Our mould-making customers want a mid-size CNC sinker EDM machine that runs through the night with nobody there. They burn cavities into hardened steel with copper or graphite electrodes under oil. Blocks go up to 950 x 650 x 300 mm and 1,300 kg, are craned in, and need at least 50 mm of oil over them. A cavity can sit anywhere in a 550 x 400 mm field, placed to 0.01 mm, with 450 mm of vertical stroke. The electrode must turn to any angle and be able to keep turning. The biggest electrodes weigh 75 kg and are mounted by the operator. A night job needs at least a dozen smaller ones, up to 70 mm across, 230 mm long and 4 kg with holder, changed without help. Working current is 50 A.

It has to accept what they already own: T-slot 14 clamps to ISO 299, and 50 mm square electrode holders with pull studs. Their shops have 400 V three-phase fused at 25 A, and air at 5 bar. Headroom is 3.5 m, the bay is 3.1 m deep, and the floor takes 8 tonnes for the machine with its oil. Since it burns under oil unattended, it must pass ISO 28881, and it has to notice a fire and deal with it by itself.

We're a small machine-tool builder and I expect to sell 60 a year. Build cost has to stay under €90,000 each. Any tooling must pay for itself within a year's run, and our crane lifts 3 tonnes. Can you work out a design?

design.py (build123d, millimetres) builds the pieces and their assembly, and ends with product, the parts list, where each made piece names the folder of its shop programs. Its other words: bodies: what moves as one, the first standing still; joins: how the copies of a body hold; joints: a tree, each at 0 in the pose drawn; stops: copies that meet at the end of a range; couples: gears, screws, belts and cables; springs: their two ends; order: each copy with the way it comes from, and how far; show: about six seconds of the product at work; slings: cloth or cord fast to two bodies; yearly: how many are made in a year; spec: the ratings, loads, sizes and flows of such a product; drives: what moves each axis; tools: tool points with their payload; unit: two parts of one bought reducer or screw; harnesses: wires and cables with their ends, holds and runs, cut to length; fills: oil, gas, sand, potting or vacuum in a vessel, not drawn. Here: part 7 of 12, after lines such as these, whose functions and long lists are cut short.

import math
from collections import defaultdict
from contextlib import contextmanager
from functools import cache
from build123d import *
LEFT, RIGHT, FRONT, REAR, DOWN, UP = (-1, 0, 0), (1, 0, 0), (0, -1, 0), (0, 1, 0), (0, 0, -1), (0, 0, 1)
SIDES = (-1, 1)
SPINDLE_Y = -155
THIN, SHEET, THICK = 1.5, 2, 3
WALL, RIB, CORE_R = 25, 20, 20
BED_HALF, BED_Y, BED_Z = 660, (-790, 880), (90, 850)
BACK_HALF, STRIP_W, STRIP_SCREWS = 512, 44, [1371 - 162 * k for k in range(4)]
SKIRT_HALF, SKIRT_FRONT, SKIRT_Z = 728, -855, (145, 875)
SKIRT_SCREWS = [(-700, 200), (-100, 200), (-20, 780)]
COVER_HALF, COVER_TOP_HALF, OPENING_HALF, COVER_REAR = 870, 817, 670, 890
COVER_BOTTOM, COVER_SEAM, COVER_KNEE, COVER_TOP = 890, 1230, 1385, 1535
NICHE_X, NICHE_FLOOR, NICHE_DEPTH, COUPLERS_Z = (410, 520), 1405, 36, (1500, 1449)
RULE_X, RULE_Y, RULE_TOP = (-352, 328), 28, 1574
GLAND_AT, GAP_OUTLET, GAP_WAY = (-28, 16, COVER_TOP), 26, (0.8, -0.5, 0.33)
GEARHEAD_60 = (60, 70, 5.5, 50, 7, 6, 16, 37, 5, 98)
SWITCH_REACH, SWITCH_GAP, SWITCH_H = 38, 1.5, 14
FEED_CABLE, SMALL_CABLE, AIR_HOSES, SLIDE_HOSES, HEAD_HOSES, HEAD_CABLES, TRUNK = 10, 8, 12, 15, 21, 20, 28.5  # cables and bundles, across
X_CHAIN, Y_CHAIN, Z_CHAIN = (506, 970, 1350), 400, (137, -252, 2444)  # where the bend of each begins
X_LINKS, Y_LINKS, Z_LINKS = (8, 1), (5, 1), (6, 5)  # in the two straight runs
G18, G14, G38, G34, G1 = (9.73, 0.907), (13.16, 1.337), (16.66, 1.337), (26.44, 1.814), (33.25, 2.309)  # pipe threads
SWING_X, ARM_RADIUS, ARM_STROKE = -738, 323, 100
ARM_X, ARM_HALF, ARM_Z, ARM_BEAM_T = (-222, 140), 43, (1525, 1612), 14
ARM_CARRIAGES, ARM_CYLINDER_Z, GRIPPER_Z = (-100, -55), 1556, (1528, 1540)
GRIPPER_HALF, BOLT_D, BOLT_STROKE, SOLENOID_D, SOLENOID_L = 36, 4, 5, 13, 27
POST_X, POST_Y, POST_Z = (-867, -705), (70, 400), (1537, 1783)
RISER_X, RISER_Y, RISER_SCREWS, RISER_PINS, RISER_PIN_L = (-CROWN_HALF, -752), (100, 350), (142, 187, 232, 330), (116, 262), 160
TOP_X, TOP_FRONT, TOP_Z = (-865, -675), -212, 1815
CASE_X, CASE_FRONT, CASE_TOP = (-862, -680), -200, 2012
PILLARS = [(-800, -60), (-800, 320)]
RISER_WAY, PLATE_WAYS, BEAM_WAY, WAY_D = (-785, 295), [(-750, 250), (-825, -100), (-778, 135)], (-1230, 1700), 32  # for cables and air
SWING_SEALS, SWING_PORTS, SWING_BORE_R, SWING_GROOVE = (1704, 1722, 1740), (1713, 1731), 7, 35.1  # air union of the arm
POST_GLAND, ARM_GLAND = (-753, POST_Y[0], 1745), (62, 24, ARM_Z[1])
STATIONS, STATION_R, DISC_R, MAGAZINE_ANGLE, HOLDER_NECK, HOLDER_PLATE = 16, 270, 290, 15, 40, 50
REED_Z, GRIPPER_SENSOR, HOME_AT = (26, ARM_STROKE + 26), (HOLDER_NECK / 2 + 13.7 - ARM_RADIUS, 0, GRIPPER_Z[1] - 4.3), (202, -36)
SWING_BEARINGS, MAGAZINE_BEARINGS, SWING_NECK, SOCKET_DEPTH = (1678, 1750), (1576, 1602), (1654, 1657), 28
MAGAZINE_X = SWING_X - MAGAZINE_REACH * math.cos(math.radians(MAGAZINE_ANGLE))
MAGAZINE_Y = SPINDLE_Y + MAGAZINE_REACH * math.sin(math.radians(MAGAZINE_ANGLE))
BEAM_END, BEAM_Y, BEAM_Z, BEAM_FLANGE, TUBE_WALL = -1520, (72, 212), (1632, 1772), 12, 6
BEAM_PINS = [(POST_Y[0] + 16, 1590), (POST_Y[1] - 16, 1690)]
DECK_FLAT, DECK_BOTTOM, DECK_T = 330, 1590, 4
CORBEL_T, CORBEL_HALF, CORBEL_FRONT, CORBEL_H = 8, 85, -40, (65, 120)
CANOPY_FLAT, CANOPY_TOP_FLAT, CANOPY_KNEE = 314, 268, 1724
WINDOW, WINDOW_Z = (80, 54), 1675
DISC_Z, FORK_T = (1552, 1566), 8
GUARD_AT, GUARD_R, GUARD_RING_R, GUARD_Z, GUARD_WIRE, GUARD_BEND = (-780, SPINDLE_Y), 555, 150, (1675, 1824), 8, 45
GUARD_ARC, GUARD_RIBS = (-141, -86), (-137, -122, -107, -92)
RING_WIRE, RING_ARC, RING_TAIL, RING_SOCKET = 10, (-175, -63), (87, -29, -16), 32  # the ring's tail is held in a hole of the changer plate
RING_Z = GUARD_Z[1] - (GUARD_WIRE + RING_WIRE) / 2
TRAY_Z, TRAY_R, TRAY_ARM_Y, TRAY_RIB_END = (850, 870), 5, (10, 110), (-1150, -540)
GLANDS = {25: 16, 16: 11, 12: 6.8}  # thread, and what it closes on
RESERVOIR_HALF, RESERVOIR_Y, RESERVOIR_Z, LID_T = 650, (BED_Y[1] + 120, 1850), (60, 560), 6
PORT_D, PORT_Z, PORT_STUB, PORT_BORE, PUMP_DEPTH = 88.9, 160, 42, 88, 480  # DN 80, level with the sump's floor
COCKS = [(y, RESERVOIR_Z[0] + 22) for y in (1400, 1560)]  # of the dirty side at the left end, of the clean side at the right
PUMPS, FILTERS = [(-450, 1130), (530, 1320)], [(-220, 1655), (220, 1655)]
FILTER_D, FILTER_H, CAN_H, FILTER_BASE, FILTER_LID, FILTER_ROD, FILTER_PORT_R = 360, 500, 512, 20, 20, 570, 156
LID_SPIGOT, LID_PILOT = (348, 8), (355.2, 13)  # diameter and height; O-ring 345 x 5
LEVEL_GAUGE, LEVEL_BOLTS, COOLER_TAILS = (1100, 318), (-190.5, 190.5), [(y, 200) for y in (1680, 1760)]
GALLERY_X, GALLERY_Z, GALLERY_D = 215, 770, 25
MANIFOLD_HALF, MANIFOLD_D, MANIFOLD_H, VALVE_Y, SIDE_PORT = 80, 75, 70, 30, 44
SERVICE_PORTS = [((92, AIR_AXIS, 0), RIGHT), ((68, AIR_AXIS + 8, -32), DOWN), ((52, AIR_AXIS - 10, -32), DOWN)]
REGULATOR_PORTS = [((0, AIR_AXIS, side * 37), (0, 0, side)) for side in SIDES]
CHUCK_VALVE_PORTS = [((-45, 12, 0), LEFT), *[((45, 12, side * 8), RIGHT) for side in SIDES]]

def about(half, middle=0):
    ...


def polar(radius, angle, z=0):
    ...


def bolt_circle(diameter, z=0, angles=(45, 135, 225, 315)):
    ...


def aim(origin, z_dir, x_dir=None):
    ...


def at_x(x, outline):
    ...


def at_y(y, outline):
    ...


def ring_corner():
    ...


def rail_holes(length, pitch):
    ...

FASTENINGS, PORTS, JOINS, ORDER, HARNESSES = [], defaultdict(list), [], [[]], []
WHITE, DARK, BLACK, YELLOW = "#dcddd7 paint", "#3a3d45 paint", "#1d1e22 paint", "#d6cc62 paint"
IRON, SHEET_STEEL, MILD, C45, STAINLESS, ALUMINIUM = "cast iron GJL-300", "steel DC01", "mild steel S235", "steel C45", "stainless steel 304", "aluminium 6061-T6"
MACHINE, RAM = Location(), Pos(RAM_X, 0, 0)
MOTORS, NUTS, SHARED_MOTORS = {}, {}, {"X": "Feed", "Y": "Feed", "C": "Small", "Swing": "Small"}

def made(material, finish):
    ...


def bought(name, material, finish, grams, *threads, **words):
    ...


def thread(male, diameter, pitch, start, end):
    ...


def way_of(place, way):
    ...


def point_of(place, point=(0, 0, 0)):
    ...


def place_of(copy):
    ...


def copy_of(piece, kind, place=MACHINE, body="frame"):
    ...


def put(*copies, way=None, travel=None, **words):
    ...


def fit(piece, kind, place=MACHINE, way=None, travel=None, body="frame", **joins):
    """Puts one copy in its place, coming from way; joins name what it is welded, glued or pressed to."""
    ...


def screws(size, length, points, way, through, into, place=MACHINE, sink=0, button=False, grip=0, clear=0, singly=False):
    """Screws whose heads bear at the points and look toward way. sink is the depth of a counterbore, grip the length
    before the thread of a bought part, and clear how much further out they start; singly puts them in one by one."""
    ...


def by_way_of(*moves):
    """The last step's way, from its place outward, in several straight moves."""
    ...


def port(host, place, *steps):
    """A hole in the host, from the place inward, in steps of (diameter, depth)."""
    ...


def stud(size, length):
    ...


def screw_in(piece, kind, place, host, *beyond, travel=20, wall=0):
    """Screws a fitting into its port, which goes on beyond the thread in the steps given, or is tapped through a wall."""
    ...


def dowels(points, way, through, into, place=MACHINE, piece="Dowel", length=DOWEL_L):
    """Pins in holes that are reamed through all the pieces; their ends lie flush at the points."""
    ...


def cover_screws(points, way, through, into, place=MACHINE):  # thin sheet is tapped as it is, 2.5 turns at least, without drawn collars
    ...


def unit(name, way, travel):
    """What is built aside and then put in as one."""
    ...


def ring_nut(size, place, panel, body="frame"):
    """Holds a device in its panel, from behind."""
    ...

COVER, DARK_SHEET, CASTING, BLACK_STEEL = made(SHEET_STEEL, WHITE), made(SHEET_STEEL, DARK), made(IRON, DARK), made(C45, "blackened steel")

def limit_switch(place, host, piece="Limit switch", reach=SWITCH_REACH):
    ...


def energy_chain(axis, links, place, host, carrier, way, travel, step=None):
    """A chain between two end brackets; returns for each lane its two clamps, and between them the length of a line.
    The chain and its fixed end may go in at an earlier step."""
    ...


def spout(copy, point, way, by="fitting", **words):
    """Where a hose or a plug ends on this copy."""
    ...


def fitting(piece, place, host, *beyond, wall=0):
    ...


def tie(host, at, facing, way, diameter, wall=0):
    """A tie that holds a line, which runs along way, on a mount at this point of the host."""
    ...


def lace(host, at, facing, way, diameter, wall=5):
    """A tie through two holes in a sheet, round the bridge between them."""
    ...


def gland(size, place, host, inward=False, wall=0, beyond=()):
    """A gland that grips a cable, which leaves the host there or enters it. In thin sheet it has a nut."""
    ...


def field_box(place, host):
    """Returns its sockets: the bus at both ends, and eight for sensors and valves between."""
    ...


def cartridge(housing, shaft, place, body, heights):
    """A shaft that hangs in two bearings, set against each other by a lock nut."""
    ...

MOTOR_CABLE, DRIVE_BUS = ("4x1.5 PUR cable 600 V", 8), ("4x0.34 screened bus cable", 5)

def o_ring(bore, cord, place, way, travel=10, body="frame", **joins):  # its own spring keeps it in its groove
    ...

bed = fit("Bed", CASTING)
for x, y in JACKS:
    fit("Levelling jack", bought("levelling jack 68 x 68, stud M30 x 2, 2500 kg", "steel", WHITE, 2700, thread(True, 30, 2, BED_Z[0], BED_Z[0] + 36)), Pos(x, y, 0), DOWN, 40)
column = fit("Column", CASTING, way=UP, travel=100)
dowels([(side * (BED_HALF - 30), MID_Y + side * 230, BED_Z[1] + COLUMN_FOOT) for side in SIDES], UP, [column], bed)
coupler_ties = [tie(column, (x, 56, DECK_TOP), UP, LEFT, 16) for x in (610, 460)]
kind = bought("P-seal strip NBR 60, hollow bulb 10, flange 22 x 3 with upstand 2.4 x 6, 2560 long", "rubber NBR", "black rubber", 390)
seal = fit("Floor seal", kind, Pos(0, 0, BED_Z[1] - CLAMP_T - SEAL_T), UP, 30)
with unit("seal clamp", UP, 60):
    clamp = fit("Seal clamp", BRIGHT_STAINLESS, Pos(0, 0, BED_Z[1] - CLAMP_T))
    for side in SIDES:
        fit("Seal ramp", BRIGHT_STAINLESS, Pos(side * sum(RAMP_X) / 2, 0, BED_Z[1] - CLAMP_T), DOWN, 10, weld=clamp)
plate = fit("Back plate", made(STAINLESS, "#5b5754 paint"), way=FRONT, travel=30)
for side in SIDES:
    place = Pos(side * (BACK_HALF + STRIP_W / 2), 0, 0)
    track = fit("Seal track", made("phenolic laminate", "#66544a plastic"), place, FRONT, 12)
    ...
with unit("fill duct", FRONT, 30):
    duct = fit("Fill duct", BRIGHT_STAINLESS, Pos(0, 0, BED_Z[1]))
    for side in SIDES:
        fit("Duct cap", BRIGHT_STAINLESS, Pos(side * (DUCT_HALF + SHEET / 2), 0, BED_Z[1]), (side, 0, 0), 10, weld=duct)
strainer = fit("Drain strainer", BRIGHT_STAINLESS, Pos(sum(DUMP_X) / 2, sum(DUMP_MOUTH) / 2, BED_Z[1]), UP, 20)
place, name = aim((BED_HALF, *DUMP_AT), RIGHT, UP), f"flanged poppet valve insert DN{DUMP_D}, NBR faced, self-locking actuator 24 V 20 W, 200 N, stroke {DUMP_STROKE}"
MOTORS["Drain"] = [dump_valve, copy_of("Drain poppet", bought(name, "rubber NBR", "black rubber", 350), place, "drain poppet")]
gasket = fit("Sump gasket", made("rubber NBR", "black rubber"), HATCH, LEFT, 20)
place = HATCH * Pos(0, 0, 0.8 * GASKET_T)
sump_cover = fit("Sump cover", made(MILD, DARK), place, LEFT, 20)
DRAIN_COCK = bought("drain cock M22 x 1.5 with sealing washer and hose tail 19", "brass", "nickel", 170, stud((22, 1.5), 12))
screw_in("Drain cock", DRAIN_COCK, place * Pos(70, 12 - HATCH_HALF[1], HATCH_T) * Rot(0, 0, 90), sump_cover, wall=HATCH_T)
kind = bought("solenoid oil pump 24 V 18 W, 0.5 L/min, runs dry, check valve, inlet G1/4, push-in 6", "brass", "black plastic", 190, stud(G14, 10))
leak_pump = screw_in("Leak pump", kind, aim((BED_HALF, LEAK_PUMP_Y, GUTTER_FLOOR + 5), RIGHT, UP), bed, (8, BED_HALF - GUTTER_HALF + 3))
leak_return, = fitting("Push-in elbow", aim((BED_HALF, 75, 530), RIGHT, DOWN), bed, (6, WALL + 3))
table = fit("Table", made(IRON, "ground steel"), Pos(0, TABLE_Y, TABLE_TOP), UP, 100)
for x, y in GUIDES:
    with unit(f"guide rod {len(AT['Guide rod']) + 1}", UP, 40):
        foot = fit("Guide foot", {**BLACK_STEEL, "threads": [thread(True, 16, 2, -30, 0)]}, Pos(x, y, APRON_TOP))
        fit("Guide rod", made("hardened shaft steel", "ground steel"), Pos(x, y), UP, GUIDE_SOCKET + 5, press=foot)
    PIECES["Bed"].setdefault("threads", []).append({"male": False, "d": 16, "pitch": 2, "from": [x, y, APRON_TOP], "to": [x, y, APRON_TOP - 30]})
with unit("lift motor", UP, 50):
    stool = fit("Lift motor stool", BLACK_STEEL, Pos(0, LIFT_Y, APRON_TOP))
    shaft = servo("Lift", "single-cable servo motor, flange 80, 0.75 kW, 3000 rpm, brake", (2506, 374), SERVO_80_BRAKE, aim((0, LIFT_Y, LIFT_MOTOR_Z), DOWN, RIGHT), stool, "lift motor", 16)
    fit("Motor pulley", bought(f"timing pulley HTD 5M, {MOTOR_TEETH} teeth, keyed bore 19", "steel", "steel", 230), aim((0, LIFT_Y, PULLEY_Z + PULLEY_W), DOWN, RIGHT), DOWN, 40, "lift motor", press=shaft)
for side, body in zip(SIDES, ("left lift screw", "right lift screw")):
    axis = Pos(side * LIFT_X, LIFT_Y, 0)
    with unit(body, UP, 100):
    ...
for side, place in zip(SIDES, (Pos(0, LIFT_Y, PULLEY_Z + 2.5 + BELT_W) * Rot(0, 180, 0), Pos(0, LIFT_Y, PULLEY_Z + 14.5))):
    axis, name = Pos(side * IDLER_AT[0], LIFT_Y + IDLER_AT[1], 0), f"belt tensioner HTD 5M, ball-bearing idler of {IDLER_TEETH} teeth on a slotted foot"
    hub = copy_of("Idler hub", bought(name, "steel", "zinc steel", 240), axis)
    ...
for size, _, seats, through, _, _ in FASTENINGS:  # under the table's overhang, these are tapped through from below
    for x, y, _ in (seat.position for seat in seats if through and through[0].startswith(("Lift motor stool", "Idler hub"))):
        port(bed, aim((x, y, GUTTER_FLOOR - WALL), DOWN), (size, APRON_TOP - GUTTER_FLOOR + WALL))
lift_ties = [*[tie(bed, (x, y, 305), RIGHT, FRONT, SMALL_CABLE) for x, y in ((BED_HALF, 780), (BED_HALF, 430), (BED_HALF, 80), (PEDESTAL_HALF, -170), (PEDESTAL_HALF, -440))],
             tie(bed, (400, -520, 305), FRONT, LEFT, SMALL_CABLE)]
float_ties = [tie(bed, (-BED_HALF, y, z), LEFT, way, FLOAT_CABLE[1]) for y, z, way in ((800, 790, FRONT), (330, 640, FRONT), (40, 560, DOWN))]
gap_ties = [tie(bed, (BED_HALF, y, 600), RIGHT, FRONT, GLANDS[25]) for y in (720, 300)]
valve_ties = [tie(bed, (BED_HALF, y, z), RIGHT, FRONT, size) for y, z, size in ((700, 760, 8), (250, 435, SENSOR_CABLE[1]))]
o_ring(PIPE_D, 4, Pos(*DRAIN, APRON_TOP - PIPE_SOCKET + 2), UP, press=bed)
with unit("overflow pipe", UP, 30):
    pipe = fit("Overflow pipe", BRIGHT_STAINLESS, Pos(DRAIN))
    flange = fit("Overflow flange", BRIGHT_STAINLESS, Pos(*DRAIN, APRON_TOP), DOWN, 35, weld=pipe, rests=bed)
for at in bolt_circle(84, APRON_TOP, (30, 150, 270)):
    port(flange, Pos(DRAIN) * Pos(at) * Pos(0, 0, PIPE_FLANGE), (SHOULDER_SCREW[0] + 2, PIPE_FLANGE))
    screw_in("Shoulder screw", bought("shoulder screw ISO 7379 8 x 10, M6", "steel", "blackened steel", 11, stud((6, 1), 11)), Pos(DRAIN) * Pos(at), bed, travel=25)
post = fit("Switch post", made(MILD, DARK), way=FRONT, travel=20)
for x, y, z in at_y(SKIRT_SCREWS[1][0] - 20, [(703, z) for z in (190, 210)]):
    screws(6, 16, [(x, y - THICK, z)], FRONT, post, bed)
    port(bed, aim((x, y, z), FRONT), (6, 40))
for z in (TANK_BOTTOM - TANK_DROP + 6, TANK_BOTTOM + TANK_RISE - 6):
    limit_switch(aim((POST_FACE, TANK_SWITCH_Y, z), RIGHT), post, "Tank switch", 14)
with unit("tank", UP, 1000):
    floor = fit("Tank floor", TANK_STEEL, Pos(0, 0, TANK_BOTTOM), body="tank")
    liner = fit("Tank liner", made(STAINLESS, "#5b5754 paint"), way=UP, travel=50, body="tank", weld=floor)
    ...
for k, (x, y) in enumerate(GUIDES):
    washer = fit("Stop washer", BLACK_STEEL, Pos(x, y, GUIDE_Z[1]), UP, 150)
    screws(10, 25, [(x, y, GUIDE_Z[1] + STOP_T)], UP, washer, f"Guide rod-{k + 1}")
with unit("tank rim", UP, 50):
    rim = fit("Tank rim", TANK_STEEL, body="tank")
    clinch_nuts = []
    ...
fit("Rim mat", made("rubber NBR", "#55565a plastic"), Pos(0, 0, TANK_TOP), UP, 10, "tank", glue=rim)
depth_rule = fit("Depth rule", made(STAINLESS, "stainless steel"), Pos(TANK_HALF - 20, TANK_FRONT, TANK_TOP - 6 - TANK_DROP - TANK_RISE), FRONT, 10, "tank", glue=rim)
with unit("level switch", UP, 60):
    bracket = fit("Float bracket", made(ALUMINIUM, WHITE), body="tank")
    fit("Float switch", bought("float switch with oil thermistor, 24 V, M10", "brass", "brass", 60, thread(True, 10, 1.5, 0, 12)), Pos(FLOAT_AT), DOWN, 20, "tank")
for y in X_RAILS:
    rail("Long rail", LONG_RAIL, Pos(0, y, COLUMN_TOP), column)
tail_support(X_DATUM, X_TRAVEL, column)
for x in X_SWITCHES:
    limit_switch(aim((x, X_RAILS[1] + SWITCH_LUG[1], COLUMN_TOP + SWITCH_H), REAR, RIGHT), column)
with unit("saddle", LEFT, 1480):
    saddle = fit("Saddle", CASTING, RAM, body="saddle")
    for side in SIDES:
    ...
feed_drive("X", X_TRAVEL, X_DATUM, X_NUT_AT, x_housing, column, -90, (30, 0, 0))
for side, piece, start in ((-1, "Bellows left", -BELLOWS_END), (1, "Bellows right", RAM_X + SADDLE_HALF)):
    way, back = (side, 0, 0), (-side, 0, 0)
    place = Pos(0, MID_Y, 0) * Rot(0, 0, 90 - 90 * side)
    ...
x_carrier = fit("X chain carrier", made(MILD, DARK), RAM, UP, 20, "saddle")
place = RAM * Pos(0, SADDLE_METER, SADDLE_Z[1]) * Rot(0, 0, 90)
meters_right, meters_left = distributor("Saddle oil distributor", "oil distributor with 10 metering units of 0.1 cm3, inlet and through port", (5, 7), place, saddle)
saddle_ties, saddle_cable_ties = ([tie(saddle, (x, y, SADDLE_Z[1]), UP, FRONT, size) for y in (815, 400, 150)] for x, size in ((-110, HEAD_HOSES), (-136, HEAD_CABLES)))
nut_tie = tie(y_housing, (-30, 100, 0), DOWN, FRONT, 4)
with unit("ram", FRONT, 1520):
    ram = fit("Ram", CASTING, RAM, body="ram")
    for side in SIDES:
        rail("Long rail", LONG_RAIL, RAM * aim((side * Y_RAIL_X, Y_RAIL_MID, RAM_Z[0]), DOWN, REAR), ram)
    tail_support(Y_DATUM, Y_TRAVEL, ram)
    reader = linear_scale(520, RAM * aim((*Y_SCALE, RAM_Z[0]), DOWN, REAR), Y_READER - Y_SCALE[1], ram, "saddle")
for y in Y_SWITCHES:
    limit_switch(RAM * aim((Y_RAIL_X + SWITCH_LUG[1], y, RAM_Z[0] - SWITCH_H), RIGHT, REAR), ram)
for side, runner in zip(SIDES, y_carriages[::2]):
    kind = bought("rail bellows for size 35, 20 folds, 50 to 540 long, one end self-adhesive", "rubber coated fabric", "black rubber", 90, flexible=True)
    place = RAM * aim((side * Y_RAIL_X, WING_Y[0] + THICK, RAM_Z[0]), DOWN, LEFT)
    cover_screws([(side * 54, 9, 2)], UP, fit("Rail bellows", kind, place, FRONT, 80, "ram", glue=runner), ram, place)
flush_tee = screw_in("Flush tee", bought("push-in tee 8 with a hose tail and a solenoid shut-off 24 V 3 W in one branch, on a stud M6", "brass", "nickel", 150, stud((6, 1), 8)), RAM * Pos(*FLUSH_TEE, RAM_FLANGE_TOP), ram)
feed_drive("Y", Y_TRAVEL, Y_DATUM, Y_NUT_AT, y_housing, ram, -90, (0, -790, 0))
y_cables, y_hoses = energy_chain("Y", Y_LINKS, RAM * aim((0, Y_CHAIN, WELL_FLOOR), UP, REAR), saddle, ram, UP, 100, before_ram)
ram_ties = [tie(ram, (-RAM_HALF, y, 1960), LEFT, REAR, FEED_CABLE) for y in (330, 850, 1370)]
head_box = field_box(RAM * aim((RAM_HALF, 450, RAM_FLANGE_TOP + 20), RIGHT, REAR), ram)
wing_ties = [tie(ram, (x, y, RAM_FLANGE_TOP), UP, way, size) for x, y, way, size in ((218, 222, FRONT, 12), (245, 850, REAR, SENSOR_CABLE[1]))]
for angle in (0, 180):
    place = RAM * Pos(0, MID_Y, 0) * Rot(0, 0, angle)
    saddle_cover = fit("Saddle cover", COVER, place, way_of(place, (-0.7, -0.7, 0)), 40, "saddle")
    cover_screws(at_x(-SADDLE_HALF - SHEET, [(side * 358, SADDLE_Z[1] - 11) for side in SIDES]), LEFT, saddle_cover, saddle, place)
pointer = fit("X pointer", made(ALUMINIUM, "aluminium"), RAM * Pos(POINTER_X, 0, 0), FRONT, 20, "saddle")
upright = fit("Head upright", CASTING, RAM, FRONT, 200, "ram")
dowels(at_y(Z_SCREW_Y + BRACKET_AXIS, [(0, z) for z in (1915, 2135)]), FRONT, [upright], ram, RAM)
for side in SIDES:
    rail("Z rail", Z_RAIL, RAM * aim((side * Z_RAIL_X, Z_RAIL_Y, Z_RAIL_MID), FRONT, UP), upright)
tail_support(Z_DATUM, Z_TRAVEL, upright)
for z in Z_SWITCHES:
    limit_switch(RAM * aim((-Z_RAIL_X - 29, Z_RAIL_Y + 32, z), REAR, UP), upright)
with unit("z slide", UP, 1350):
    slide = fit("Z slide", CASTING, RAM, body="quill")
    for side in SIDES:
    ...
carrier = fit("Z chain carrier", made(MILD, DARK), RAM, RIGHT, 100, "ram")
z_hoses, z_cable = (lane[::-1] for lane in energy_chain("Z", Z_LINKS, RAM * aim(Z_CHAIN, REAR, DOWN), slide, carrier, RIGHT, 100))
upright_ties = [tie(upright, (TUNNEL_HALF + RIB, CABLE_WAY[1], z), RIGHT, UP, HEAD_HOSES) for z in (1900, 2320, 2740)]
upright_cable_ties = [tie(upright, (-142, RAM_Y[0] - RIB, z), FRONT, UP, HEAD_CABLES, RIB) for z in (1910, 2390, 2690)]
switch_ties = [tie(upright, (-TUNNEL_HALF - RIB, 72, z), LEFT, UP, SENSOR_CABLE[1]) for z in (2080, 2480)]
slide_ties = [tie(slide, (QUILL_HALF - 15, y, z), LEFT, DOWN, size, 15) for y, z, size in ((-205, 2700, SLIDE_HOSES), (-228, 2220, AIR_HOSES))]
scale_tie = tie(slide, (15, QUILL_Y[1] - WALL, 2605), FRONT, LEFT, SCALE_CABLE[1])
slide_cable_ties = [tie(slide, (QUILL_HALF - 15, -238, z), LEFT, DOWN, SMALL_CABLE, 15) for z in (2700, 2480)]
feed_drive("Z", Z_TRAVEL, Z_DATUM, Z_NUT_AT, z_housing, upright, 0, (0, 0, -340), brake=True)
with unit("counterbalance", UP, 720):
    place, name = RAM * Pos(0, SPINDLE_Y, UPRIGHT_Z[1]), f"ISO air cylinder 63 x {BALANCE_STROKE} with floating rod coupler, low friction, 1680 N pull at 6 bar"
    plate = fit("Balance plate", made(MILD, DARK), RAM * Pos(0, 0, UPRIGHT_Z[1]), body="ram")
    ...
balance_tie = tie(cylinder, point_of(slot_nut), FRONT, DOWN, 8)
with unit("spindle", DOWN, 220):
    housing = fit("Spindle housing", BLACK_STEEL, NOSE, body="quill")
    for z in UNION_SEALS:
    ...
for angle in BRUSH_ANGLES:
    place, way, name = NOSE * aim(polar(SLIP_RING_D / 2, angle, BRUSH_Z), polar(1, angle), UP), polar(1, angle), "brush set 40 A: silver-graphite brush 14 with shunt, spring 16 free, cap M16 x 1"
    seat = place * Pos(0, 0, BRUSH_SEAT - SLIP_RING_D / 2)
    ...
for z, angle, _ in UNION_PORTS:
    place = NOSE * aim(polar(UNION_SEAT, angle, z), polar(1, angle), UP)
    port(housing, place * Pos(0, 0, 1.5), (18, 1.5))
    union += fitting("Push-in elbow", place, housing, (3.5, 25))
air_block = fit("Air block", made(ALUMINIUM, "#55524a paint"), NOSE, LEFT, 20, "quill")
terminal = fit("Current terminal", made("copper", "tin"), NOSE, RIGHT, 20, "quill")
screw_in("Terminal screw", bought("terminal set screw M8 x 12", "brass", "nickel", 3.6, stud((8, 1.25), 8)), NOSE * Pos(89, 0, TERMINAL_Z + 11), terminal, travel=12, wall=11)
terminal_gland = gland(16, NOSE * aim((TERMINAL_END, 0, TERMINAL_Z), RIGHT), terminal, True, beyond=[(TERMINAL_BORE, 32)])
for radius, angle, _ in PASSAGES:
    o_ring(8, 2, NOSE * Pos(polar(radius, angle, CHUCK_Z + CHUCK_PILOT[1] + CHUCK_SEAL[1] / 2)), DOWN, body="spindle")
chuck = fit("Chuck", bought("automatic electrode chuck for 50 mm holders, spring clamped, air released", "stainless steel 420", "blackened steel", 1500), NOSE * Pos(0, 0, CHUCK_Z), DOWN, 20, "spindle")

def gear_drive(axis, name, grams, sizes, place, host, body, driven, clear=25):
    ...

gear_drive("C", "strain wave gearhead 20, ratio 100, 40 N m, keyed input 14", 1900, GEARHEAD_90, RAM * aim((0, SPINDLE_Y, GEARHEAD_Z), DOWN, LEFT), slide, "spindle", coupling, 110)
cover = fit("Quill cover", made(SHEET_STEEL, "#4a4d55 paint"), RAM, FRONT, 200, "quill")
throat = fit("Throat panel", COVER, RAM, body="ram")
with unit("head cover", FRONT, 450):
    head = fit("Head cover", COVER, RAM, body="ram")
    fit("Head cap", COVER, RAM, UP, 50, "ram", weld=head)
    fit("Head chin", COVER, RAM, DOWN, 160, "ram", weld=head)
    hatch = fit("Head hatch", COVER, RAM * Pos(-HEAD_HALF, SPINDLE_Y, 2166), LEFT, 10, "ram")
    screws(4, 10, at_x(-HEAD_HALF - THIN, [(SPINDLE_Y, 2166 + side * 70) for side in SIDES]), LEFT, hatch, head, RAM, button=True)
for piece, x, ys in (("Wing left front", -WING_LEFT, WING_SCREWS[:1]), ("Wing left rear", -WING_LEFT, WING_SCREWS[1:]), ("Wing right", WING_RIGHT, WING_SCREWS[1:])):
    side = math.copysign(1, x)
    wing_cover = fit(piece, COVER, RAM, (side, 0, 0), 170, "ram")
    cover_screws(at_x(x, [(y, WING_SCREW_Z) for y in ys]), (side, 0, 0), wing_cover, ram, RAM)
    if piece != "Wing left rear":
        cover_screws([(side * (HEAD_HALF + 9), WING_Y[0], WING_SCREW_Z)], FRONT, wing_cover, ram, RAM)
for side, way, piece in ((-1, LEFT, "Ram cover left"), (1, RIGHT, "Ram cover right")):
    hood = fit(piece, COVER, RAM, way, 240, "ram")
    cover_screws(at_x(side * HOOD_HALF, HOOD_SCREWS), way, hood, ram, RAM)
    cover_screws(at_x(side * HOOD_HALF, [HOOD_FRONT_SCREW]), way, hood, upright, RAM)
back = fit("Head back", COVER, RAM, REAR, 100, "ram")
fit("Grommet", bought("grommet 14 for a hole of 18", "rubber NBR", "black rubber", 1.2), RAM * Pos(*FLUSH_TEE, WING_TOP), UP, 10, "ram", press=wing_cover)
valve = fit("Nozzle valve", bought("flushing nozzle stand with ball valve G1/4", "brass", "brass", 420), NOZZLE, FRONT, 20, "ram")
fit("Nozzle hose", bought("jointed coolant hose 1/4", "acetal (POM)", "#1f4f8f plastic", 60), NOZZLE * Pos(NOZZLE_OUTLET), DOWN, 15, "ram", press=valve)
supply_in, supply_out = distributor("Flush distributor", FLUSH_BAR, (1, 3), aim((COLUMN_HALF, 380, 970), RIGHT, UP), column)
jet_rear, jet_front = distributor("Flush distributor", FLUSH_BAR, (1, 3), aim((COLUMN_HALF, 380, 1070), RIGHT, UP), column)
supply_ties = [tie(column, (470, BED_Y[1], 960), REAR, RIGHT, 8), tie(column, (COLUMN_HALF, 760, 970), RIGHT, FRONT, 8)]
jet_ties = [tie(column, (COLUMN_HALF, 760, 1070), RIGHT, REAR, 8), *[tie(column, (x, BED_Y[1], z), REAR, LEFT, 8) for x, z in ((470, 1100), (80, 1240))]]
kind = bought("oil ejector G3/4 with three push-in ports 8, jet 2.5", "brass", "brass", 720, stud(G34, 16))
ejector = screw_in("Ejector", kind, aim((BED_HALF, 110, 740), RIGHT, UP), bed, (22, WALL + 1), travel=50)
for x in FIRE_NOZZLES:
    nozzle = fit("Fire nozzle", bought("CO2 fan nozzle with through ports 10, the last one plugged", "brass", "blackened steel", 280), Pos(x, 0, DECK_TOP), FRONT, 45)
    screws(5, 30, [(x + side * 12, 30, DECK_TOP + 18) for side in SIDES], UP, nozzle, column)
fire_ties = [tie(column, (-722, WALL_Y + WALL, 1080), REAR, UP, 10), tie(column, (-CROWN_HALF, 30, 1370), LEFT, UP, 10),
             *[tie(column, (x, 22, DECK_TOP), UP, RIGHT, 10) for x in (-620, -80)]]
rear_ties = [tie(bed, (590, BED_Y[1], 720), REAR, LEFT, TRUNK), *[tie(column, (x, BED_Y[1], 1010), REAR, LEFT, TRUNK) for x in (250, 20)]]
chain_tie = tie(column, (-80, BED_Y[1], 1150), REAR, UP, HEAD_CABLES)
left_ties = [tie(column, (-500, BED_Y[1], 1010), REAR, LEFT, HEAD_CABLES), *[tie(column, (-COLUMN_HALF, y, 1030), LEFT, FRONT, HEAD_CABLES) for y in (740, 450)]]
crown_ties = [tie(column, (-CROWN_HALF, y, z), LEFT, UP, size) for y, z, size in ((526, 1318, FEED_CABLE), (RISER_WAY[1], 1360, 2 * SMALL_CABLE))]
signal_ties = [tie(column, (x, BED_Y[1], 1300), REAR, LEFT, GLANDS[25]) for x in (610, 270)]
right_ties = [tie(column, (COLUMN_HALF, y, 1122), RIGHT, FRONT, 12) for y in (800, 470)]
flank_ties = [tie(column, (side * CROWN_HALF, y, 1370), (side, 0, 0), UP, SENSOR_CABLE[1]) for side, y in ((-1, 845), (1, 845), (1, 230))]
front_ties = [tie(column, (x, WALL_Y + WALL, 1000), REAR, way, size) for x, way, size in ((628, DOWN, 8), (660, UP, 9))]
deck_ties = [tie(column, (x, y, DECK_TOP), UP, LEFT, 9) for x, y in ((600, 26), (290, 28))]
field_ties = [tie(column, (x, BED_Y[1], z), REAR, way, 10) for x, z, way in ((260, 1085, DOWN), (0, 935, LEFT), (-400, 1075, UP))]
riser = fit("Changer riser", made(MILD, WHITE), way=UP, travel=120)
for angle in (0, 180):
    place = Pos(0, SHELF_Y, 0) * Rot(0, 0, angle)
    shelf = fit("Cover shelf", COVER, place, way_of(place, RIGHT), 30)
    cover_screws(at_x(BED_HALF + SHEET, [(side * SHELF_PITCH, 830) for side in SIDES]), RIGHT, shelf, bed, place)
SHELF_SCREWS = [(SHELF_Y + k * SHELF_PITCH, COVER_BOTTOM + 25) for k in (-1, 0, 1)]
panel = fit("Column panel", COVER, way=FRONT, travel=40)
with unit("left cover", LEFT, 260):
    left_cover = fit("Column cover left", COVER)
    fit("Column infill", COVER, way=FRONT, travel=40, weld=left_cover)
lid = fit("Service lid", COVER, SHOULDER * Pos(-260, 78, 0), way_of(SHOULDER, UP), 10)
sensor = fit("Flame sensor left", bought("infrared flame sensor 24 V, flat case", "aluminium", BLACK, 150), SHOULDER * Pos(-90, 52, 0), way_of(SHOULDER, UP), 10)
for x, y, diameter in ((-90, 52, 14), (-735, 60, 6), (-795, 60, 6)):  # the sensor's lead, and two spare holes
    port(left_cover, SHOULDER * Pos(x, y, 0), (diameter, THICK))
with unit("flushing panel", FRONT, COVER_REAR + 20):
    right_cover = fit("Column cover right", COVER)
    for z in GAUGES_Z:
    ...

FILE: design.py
cover_screws(at_x(COVER_HALF, SHELF_SCREWS), RIGHT, right_cover, "Cover shelf-1")
with unit("fascia", FRONT, 45):
    fascia = fit("Fascia", COVER)
    fit("Coupler niche", COVER, way=REAR, travel=50, weld=fascia)
    for z in COUPLERS_Z[::-1]:
        kind = bought("quick coupler 1/4 on a bulkhead elbow M16", "brass", "chrome", 190, {"male": True, "d": 16, "pitch": 1.5, "from": [-12, 0, 0], "to": [0, 0, 0]})
        fit("Quick coupler", kind, Pos(NICHE_X[0], NICHE_DEPTH / 2, z), RIGHT, 15)
        ring_nut(16, aim((NICHE_X[0], NICHE_DEPTH / 2, z), RIGHT), SHEET)
    rule = fit("X rule", made(ALUMINIUM, "aluminium"), way=UP, travel=10)
    screws(4, 10, [(x, RULE_Y + 4, COVER_TOP - SHEET) for x in (-320, 300)], DOWN, fascia, rule, button=True)
    fit("Gap connector", bought("angled single-pole bulkhead terminal 100 A, M16 x 1.5", "PA6", "black plastic", 40, stud((16, 1.5), 12)), Pos(GLAND_AT), UP, 15)
    ring_nut(16, Pos(GLAND_AT), SHEET)
cover_screws(at_y(0, [(side * (BACK_HALF - 8), COVER_KNEE + 10) for side in SIDES]), FRONT, fascia, column)
fascia = fit("Rear fascia", COVER, way=REAR, travel=50)
cover_screws(at_y(COVER_REAR, [(x, COVER_KNEE + 15) for x in (-500, 0, 720)]), REAR, fascia, column)
cover_screws([(COVER_HALF, COVER_REAR - 20, COVER_KNEE - 30)], RIGHT, right_cover, fascia)
tray = fit("Chain tray", made(MILD, DARK), way=REAR, travel=30)
screws(6, 16, at_y(BED_Y[1] + THICK, [(X_CHAIN[0] - 200 * k, X_CHAIN[2] - 26) for k in range(3)]), REAR, tray, column)
x_hoses, x_cables = energy_chain("X", X_LINKS, Pos(X_CHAIN), tray, x_carrier, RIGHT, 100)
place = Pos(-260, BED_Y[1], 1050)
lube_pump = fit("Lube pump", bought("lubrication pump 2 L tank, 24 V 30 W, 15 bar, with level and pressure switches", "PC and aluminium", "grey plastic", 2500), place, REAR, 20)
screws(6, 16, [(side * 98.5, 6, 142) for side in SIDES], REAR, lube_pump, column, place)
air_ports = []
for piece, name, grams, (x, z), length, seats, ports in (
        ("Air service unit", "air service unit G1/4: lockable dump valve, filter regulator 5 micron with gauge, pressure switch 24 V, branch", 950, (-540, 1315), 16,
         [(x, 10, 32) for x in (10, 60)], SERVICE_PORTS),
        ("Balance regulator", "precision air regulator G1/4, relieving, 0.1 to 8 bar", 300, (-405, 1200), 16, [(side * 17, 4, side * 34) for side in SIDES], REGULATOR_PORTS),
        ("Chuck valves", "manifold of two solenoid air valves 3/2, normally closed, 24 V 1 W", 190, (-250, 1350), 30, [(side * 28, 22, 0) for side in SIDES], CHUCK_VALVE_PORTS)):
    place = Pos(x, BED_Y[1], z)
    air_unit = fit(piece, bought(name, "aluminium", "aluminium", grams), place, REAR, 20)
    screws(5, length, seats, REAR, air_unit, column, place, clear=60)
    air_ports.append([spout(air_unit, *mouth) for mouth in ports])
air_ties = [tie(column, (x, BED_Y[1], z), REAR, RIGHT, size) for x, z, size in ((-310, 1318, 8), (-110, 1345, AIR_HOSES))]
right_box, left_box = (field_box(aim((x, BED_Y[1], z), REAR, LEFT), column) for x, z in ((425, 1235), (-370, 935)))
skirt = fit("Skirt front", COVER, way=FRONT, travel=50)
for side, way, piece in ((1, RIGHT, "Skirt right"), (-1, LEFT, "Skirt left")):
    skirt_panel = fit(piece, COVER, way=way, travel=80)
    cover_screws(at_x(side * SKIRT_HALF, SKIRT_SCREWS), way, skirt_panel, bed)
    cover_screws(at_x(side * SKIRT_HALF, [(SKIRT_FRONT + 22, z) for z in (205, 790)]), way, skirt_panel, skirt)
fit("Model plate", made(ALUMINIUM, "#8d8f92 paint"), aim((-500, SKIRT_FRONT, 785), FRONT, RIGHT), FRONT, 10, glue=skirt)
fit("Data plate", made(ALUMINIUM, "#8f979c paint"), aim((-COVER_HALF, 778, 1194), LEFT, FRONT), LEFT, 10, glue=left_cover)
fit("Lubrication plate", made(ALUMINIUM, "#1e2440 paint"), aim((-COVER_HALF, 508, 1256), LEFT, FRONT), LEFT, 10, glue=left_cover)
bottle = fit("Fire bottle", bought("automatic CO2 extinguisher 3 kg with solenoid valve and wall bracket", "steel", "#a3201e paint", 9500), Pos(-BED_HALF - 85, 560, 420), LEFT, 50)
screws(6, 16, at_x(-BED_HALF - 5, [(560 + side * 88, 720) for side in SIDES]), LEFT, bottle, bed)

# Drip tray under the changer
with unit("drip tray", LEFT, 250):
    foot = fit("Tray arm foot", made(MILD, BLACK))
    tray_arm = fit("Tray arm", made(MILD, BLACK), way=LEFT, travel=20, weld=foot)
    tray_rib = fit("Tray rib", made(MILD, BLACK), way=FRONT, travel=20, weld=tray_arm)
    drip_tray = fit("Drip tray", made(SHEET_STEEL, "#34373c paint"), way=UP, travel=20, weld=[tray_arm, tray_rib])
    fit("Tray rim", made(MILD, "#34373c paint"), way=UP, travel=20, weld=drip_tray)
    tray_angle = fit("Tray angle", made(MILD, BLACK), way=DOWN, travel=20, weld=drip_tray)
screws(10, 25, at_x(-BED_HALF - 10, [(y, z) for y in (70, 122) for z in (710, 785)] + [(126, 835)]), LEFT, foot, bed)
cover_screws(at_x(-SKIRT_HALF - THICK, [(y, TRAY_Z[0] - 26) for y in (-790, -440, -90)]), LEFT, tray_angle, skirt_panel)
fit("Tool tray", made(SHEET_STEEL, "#34373c paint"), Pos(-811, -127, TRAY_Z[0] + SHEET), UP, 25, rests=drip_tray)

# Electrode changer
post = fit("Changer post", made(IRON, WHITE), way=UP, travel=50)
# Four M16 at 70 kN keep the joint shut to 2400 N m, three times the full magazine's moment; it is reamed and pinned once the arm is in line
screws(16, 150, [(sum(RISER_X) / 2, y, POST_Z[0] + WALL) for y in RISER_SCREWS], UP, [post, riser], column)
dowels([(sum(RISER_X) / 2, y, POST_Z[0] + WALL) for y in RISER_PINS], UP, [post, riser], column, piece="Long dowel", length=RISER_PIN_L)
post_tie = tie(post, (POST_X[1] - 14, RISER_WAY[1], 1670), LEFT, UP, 2 * SMALL_CABLE, 14)
post_gland = gland(12, aim(POST_GLAND, FRONT), post, beyond=[(9, 32)])
with unit("magazine beam", LEFT, 50):
    flange = fit("Beam flange", made(MILD, WHITE))
    beam = fit("Magazine beam", made(MILD, WHITE), way=LEFT, travel=20, weld=flange)
    corbel = fit("Magazine corbel", made(MILD, WHITE), way=FRONT, travel=20, weld=beam)

screws(12, 30, at_x(POST_X[0] - BEAM_FLANGE, [(193, 1572), (193, 1612), (250, 1690), (325, 1690), (250, 1750), (325, 1750)]), LEFT, flange, post)
dowels(at_x(POST_X[0] - BEAM_FLANGE, BEAM_PINS), LEFT, [flange], post)  # reamed once the disc is level with the gripper
plate = fit("Changer plate", made(MILD, WHITE), way=UP, travel=50)
screws(12, 30, [(x, y, TOP_Z - 19) for x in (-840, -730) for y in (POST_Y[0] + 15, POST_Y[1] - 15)], UP, plate, post, sink=19)
screws(6, 16, at_x(TOP_X[0], [(y, POST_Z[1] + 13) for y in (SPINDLE_Y, -20)]), LEFT, [], plate, button=True)  # they shut the holes for a setting gauge
SWING = Pos(SWING_X, SPINDLE_Y, 0)
with unit("swing shaft", DOWN, 40):
    housing = fit("Swing housing", BLACK_STEEL, SWING)
    for z in SWING_SEALS:
        o_ring(30, 3, SWING * Pos(0, 0, z), UP, POST_Z[1] + 5 - z, press=housing)
    swing_shaft = cartridge(housing, "Swing shaft", SWING, "arm", SWING_BEARINGS)
screws(6, 20, bolt_circle(98, POST_Z[1] - 12, (0, 90, 180, 270)), DOWN, housing, plate, SWING, clear=165)
swing_inlets, swing_outlets = [], []
for side, z in zip(SIDES, SWING_PORTS):
    place = SWING * aim(polar(40.5, 160, z), polar(1, 160), DOWN)
    port(housing, place * Pos(0, 0, 2), (13, 2))
    swing_inlets += fitting("Air nipple", place, housing, (3, 25))
    swing_outlets += fitting("Air nipple", SWING * aim((0, side * SWING_BORE_R, ARM_Z[1]), DOWN, RIGHT), swing_shaft)
place = Pos(PLATE_WAYS[1][0], 10, TOP_Z)
arm_valve = fit("Arm valve", bought("solenoid air valve 5/2 with push-in ports 4, 24 V 1 W", "aluminium", "aluminium", 85), place, UP, 20)
screws(4, 30, [(side * 20, 0, 18) for side in SIDES], UP, arm_valve, plate, place, button=True)
changer_box = field_box(aim((TOP_X[1] - 27, 110, TOP_Z), UP, FRONT), plate)
kind = bought("infrared flame sensor M12, angled head, 24 V, field 100 degrees", "brass", BLACK, 45, stud((12, 1), 36))
bath_sensor = screw_in("Flame sensor bath", kind, aim((-697, -70, POST_Z[1]), DOWN, polar(1, -25)), plate, travel=40, wall=TOP_Z - POST_Z[1])  # looks down over the whole bath
gear_drive("Swing", "planetary servo gearbox 60, ratio 50, 55 N m, square case, keyed input 14", 1268, GEARHEAD_60, SWING * aim((0, 0, TOP_Z), DOWN, LEFT), plate, "arm", swing_shaft)
pillars = [fit("Pillar", bought("hexagon pillar 13 x 195, M8 stud, M5 tapped", "steel", "zinc steel", 220, thread(True, 8, 1.25, -14, 0)), Pos(*at, TOP_Z), UP, 20) for at in PILLARS]
with unit("changer case", UP, 210):
    case = fit("Changer case", COVER)
    case = fit("Changer case top", COVER, way=(0.7, 0, 0.7), travel=50, weld=case)
for at, pillar in zip(PILLARS, pillars):
    screws(5, 10, [(*at, CASE_TOP)], UP, case, pillar, button=True, grip=THIN)
BLACK_ALUMINIUM, ARM_RAIL = made(ALUMINIUM, BLACK), SWING * aim((0, 0, ARM_Z[1] - ARM_BEAM_T), DOWN, RIGHT)
arm = fit("Arm beam", BLACK_ALUMINIUM, SWING, DOWN, 20, "arm")
screws(8, 25, bolt_circle(70, ARM_Z[1] - 5), DOWN, arm, swing_shaft, SWING, 9)
arm_gland = gland(12, SWING * Pos(ARM_GLAND), arm, True, ARM_BEAM_T)
name = "profile rail and carriage miniature 15, standard, 200 long, 4.61 kN"
arm_rail = fit("Arm rail", bought(name, "bearing steel", "ground steel", 212), ARM_RAIL * Pos(ARM_X[0] + 100, 0, 0), DOWN, 20, "arm")
screws(3, 12, [(ARM_X[0] + 100 + x, 0, 5.5) for x in rail_holes(200, 40)], UP, arm_rail, arm, ARM_RAIL, 4.5)
with unit("gripper", LEFT, 200):
    slide_copy = fit("Arm slide", BLACK_ALUMINIUM, SWING, body="gripper")
    for x in ARM_CARRIAGES:
        runner = fit("Arm carriage", bought(name, "bearing steel", "ground steel", 59), ARM_RAIL * Pos(x, 0, 0), UP, 10, "gripper")
        screws(3, 12, [(x + a * 10, b * 12.5, 24.5) for a in SIDES for b in SIDES], UP, slide_copy, runner, ARM_RAIL, 36, grip=8.5)
    gripper = fit("Gripper", BLACK_STEEL, SWING, DOWN, 10, "gripper")
    # A spring holds the bolt in the holder's orienting hole, so that the arm can draw it from a fork; the coil lets it go
    place, name = SWING * aim((-ARM_RADIUS, GRIPPER_HALF, sum(GRIPPER_Z) / 2), REAR, RIGHT), "tubular locking solenoid 13 x 27, nose M8, bolt 4 sprung out, stroke 5, 24 V 4 W"
    port(gripper, place, (8, GRIPPER_HALF - HOLDER_NECK / 2 + 1))
    solenoid = copy_of("Gripper solenoid", bought(name, "steel", "blackened steel", 24, stud((8, 1.25), 12)), place, "gripper")
    MOTORS["Bolt"] = [solenoid, copy_of("Gripper bolt", bought(name, "steel", "steel", 3), place, "gripper bolt")]
    put(*MOTORS["Bolt"], way=REAR, travel=30)
    screws(6, 16, [(x, 0, GRIPPER_Z[0] + 7) for x in (-105, -80)], DOWN, gripper, slide_copy, SWING, 7)
    sensor = fit("Gripper sensor", bought("flat inductive sensor 26 x 8 x 4, flush, 2 mm, two-wire, 24 V", "PBT", "black plastic", 3), SWING * Pos(GRIPPER_SENSOR), UP, 10, "gripper")
    screws(3, 12, [(5, 0, 4)], UP, sensor, gripper, place_of(sensor))
with unit("arm cylinder", RIGHT, 220):
    arm_end = fit("Arm end", BLACK_ALUMINIUM, SWING, body="arm")
    place, name = SWING * aim((ARM_X[1] - 12, 0, ARM_CYLINDER_Z), LEFT, UP), "round air cylinder 16 x 100 with a threaded tail, magnetic piston, 121 N at 6 bar"
    put(copy_of("Arm cylinder", bought(name, "stainless steel 304 and aluminium", "aluminium", 110, thread(True, 16, 1.5, -12, 0)), place, "arm"),
        copy_of("Arm cylinder rod", bought(name, "stainless steel", "chrome", 45, thread(True, 6, 1, ARM_STROKE + 80, ARM_STROKE + 96)), place, "gripper"), way=LEFT, travel=20)
    for z in REED_Z:
        fit("Reed switch", bought("cylinder reed switch 24 V on a clip for bore 16", "PA6", "black plastic", 4), place * Pos(0, 0, z), DOWN, 20, "arm", clamp="Arm cylinder-1")
screws(5, 16, [(ARM_X[1] - 6, side * 25, ARM_Z[1] - 6) for side in SIDES], UP, arm, arm_end, SWING, 6)
for side, way in zip(SIDES, (FRONT, REAR)):
    cheek = fit("Arm side", made(SHEET_STEEL, BLACK), SWING * Pos(0, side * (ARM_HALF + THIN / 2), 0), way, 40, "arm")
    y = side * (ARM_HALF + THIN)
    screws(4, 10, [(x, y, ARM_Z[1] - 7) for x in (-200, 42, 126)], way, cheek, arm, SWING, button=True)
    screws(4, 10, [(ARM_X[1] - 6, y, ARM_Z[0] + 16)], way, cheek, arm_end, SWING, button=True)
fit("Coiled line", bought("coiled cable 4 x 0.25, 8 across, PU, with two sockets M5", "TPU", "black rubber", 70, flexible=True), SWING, DOWN, 15, "arm")

MAGAZINE = Pos(MAGAZINE_X, MAGAZINE_Y, 0)
deck = fit("Magazine deck", made(MILD, WHITE), MAGAZINE, DOWN, 20)
screws(5, 10, [(x, y, BEAM_Z[0] - DECK_T) for x in (-1490, -1190) for y in (BEAM_Y[0] + 30, BEAM_Y[1] - 25)], DOWN, deck, beam, button=True, clear=50)
with unit("magazine spindle", DOWN, 60):
    housing = fit("Magazine housing", BLACK_STEEL, MAGAZINE)
    magazine_spindle = cartridge(housing, "Magazine spindle", MAGAZINE, "magazine", MAGAZINE_BEARINGS)
place, name = MAGAZINE * Pos(0, 0, BEAM_Z[0] + CORBEL_T), "servo helical worm gear motor 0.2 kW, ratio 160, 25 N m, 18 rpm"
motor = copy_of("Index motor", bought(name, "aluminium and steel", "grey paint", 3100), place)
shaft = copy_of("Index motor shaft", bought(name, C45, "steel", 160), place * aim((0, 0, 0), DOWN, LEFT), "magazine")
MOTORS["Index"] = [motor, shaft]
put(motor, shaft, way=UP, travel=170)
JOINS.append([shaft, magazine_spindle, "press"])  # a keyed k6 seat
screws(6, 40, bolt_circle(98, BEAM_Z[0] - DECK_T - 12), DOWN, [housing, deck, corbel], motor, MAGAZINE, grip=DECK_T + CORBEL_T + 12, clear=100)
with unit("magazine disc", DOWN, 60):
    magazine_disc = fit("Magazine disc", BLACK_ALUMINIUM, MAGAZINE * Rot(0, 0, -MAGAZINE_ANGLE), body="magazine")
    place = place_of(magazine_disc) * Pos(0, 0, DISC_Z[0])
    forks = fit("Magazine fork", made("acetal (POM)", "black plastic"), place, DOWN, 10, "magazine")
    screws(5, 16, [polar(STATION_R - 44, k * 360 / STATIONS, -FORK_T) for k in range(0, STATIONS, 2)], DOWN, forks, magazine_disc, place, button=True)
    screws(6, 40, [(*HOME_AT, BEAM_Z[0] - SWITCH_REACH - SWITCH_GAP - 6)], UP, [], magazine_disc, MAGAZINE)  # set with thread locker; marks the first station
screws(6, 20, bolt_circle(60, DISC_Z[0]), DOWN, magazine_disc, magazine_spindle, MAGAZINE, clear=35)
place = MAGAZINE * Rot(0, 0, 90 - MAGAZINE_ANGLE) * Pos(STATION_R, 0, 0)
kind = bought("electrode holder 50 square with pull stud and two changer grooves 40", "stainless steel 420", "blackened steel", 690)
fit("Electrode holder", kind, place, body="magazine", snap=forks)
by_way_of(way_of(place, (HOLDER_PLATE, 0, 0)), (0, 0, -100))  # loaded by hand: up inside the deck's skirt, then into the fork
limit_switch(MAGAZINE * Pos(*HOME_AT, BEAM_Z[0]), deck)
with unit("magazine hood", UP, 160):
    hood = fit("Magazine hood", made(SHEET_STEEL, "#e9e8e0 paint"), MAGAZINE)
    window = fit("Magazine window", made("PC", "#2a2b30 plastic"), MAGAZINE * Pos(0, THIN - CANOPY_FLAT, WINDOW_Z), REAR, 10)
    screws(4, 10, [(a * (WINDOW[0] / 2 + 7), -CANOPY_FLAT, WINDOW_Z + b * (WINDOW[1] / 2 + 6)) for a in SIDES for b in SIDES], FRONT, hood, window, MAGAZINE, button=True)
cover_screws([(x, sum(BEAM_Y) / 2, BEAM_Z[1] + THIN) for x in (-1480, -1240)], UP, hood, beam)
GUARD, GUARD_STEEL = Pos(*GUARD_AT, 0), made("structural steel S355", YELLOW)
unplug = (ring_corner() - RING_TAIL).normalized()

port("Changer plate-1", GUARD * Pos(0, 0, RING_Z) * aim(RING_TAIL, unplug) * Pos(0, 0, RING_SOCKET), (RING_WIRE + 0.2, RING_SOCKET + 2))
with unit("guard", UP, 260):
    bracket = fit("Guard bracket", made(MILD, YELLOW))
    ring = fit("Guard ring", GUARD_STEEL, GUARD * Pos(0, 0, RING_Z), UP, 20, weld=bracket)
    hoop = fit("Guard hoop", GUARD_STEEL, GUARD, UP, 20, weld=ring)
    for angle in GUARD_RIBS:
        fit("Guard rib", GUARD_STEEL, GUARD * Rot(0, 0, angle), UP, 20, weld=[ring, hoop])
by_way_of(point_of(MACHINE, unplug * (RING_SOCKET + 5)), (0, 0, 260))
screws(6, 16, [(x, sum(BEAM_Y) / 2, BEAM_Z[1] + 4) for x in (-995, -920)], UP, bracket, beam)

# Dielectric unit
TANK_GREY = made(MILD, DARK)
MANIFOLD = Pos(GALLERY_X, BED_Y[1], GALLERY_Z)
with unit("oil manifold", REAR, 30):
    manifold = fit("Oil manifold", made(ALUMINIUM, "aluminium"), MANIFOLD)
    kind = bought("solenoid cartridge valve M33 x 2, two-way, 150 L/min, 24 V 22 W", "steel", "zinc steel", 850, stud((33, 2), 16))
    screw_in("Oil valve", kind, MANIFOLD * aim((-MANIFOLD_HALF, VALVE_Y, 0), LEFT, UP), manifold, (30, 48), (26, 62), (22, MANIFOLD_HALF + 12), travel=65)
    fill_inlet, = fitting("Hose tail", MANIFOLD * aim((-SIDE_PORT, MANIFOLD_D, 0), REAR), manifold, (22, MANIFOLD_D - VALVE_Y))
    kind = bought("solenoid oil valve G1/8, two-way, push-in 8, 24 V 5 W", "brass", "nickel", 110, stud(G18, 6))
    flush_solenoid = screw_in("Flush solenoid", kind, MANIFOLD * aim((-SIDE_PORT, VALVE_Y, MANIFOLD_H / 2), UP, RIGHT), manifold, (7, MANIFOLD_H / 2))
    flush_tap = spout(flush_solenoid, (G18[0] + 7, 0, G18[0]), RIGHT)
    o_ring(30, 3, MANIFOLD * aim((0, 1.2, 0), REAR), FRONT)
screws(8, 65, [(a * 66, MANIFOLD_D - 24, b * 26) for a in SIDES for b in SIDES], REAR, manifold, bed, MANIFOLD, 24)
NIPPLE = bought("hose nipple DN 80 with collar and plain spigot, tail 89", MILD, "steel", 720)
nipple = fit("Port nipple", NIPPLE, aim((0, BED_Y[1], PORT_Z), REAR), REAR, 30, glue=bed)  # oil-proof retaining compound, which seals it too
kind = bought("hump hose 89, NBR, with a worm-drive hose clip at each end", "rubber NBR", "black rubber", 330)
port_hose = fit("Port hose", kind, aim((0, (BED_Y[1] + RESERVOIR_Y[0]) / 2, PORT_Z), REAR), REAR, 40, clamp=nipple)
with unit("reservoir", REAR, 100):
    reservoir = fit("Reservoir", TANK_GREY)
    for side, piece in zip(SIDES, ("Reservoir end left", "Reservoir end right")):
        fit(piece, TANK_GREY, Pos(side * (RESERVOIR_HALF + THICK / 2), 0, 0), (side, 0, 0), 20, weld=reservoir)
        fit("Reservoir skid", TANK_GREY, Pos(0, sum(RESERVOIR_Y) / 2 + side * 300, 0), DOWN, 20, weld=reservoir)
    fit("Reservoir baffle", TANK_GREY, way=FRONT, travel=50, weld=[reservoir, "Reservoir end right-1"])
    stub = fit("Port nipple", NIPPLE, aim((0, RESERVOIR_Y[0], PORT_Z), FRONT), FRONT, 30, weld=reservoir)
    for side, at in zip(SIDES, COCKS):
        place = aim((side * (RESERVOIR_HALF + THICK), *at), (side, 0, 0), UP)
        fit("Drain cock", DRAIN_COCK, place, (side, 0, 0), 20)
        ring_nut(22, place, THICK)
    place = aim((-RESERVOIR_HALF - THICK, *LEVEL_GAUGE), LEFT, UP)
    bolts = [{"male": True, "d": 16, "pitch": 1.5, "from": [x, 0, -21], "to": [x, 0, 0]} for x in LEVEL_BOLTS]
    fit("Level gauge", bought("sight column on two banjo bolts M16, 381 apart, with two level marks", "aluminium and PC", "aluminium", 330, *bolts), place, LEFT, 30)
    for x in LEVEL_BOLTS:
        ring_nut(16, place * Pos(x, 0, 0), THICK)
    for at in COOLER_TAILS:
        place = aim((RESERVOIR_HALF + THICK, *at), RIGHT)
        fit("Bulkhead tail", bought("bulkhead hose tail M22 x 1.5 with sealing washer, tail 19", "brass", "nickel", 110, stud((22, 1.5), 14)), place, RIGHT, 20)
        ring_nut(22, place, THICK)
JOINS.append([port_hose, stub, "clamp"])
LID_TOP = RESERVOIR_Z[1] + LID_T
with unit("reservoir lid", UP, 30):
    lid = fit("Reservoir lid", TANK_GREY, Pos(0, 0, RESERVOIR_Z[1]))
    for x, y in FILTERS:
        base = fit("Filter base", TANK_GREY, Pos(x, y, LID_TOP), UP, 20, weld=lid)
        fit("Filter can", made(SHEET_STEEL, DARK), Pos(x, y, LID_TOP + FILTER_BASE), UP, 20, weld=base)
cover_screws([(x, y, LID_TOP) for x in about(RESERVOIR_HALF - 50) for y in (RESERVOIR_Y[0] + 22, RESERVOIR_Y[1] - 22)], UP, lid, reservoir)
lid_ties = [lace(lid, (x, RESERVOIR_Y[0] + 50, LID_T), UP, LEFT, size, LID_T) for x, size in ((560, GLANDS[25]), (-20, MOTOR_CABLE[1]))]
filter_inlets = []
for x, y in FILTERS:
    place = Pos(x, y, LID_TOP + FILTER_BASE)
    kind = bought(f"filter tie rod M16 x {FILTER_ROD}", "steel", "zinc steel", 900, stud((16, 2), FILTER_BASE), thread(True, 16, 2, FILTER_H + 10, FILTER_ROD - FILTER_BASE))
    fit("Filter rod", kind, place, UP, 540)
    fit("Filter cartridge", bought("paper filter cartridge 300 x 59 x 500 with rubber end seals, 8 micron", "paper", "#d8c78a plastic", 4500), place, UP, 560)
    place *= Pos(0, 0, FILTER_H)
    with unit(f"filter lid {len(filter_inlets) + 1}", UP, 60):
        filter_lid = fit("Filter lid", made(ALUMINIUM, "aluminium"), place)
        o_ring(345, 5, place * Pos(0, 0, LID_SPIGOT[1] - 2.5), DOWN, press=filter_lid)
        filter_inlets += fitting("Hose elbow", place * aim((0, -FILTER_PORT_R, FILTER_LID), UP, FRONT), filter_lid, wall=FILTER_LID)
        kind = bought("filter clogging dial 63, 0 to 4 bar, G1/4 below", "stainless steel", "chrome", 200, stud(G14, 10))
        screw_in("Filter gauge", kind, place * Pos(0, FILTER_PORT_R, FILTER_LID), filter_lid, wall=FILTER_LID)
    fit("Filter knob", bought("star knob 80, M16", "bakelite", "black plastic", 190, thread(False, 16, 2, 0, 34)), place * Pos(0, 0, FILTER_LID), UP, 40)
pump_outlets = []
for at, angle, piece in zip(PUMPS, (0, 180), ("Pump tee", "Hose tail")):
    place, outlet = Pos(*at, LID_TOP) * Rot(0, 0, angle), {"male": False, "d": G1[0], "pitch": G1[1], "from": [95, 0, 37], "to": [75, 0, 37]}
    kind = bought(f"coolant immersion pump 200 L/min, {PUMP_DEPTH} deep, 750 W, 400 V", "cast iron and aluminium", "grey paint", 18000, outlet)
    pump = fit("Pump", kind, place, UP, PUMP_DEPTH + 10)
    for side, angles in zip(SIDES, ((135, 225), (45, 315))):
        screws(6, 16, bolt_circle(160, 10, angles), UP, pump, lid, place)
        by_way_of((0, 0, 20), way_of(place, (side * 100, 0, 0)))
    pump_outlets += fitting(piece, place * aim(outlet["from"], RIGHT, UP), pump)
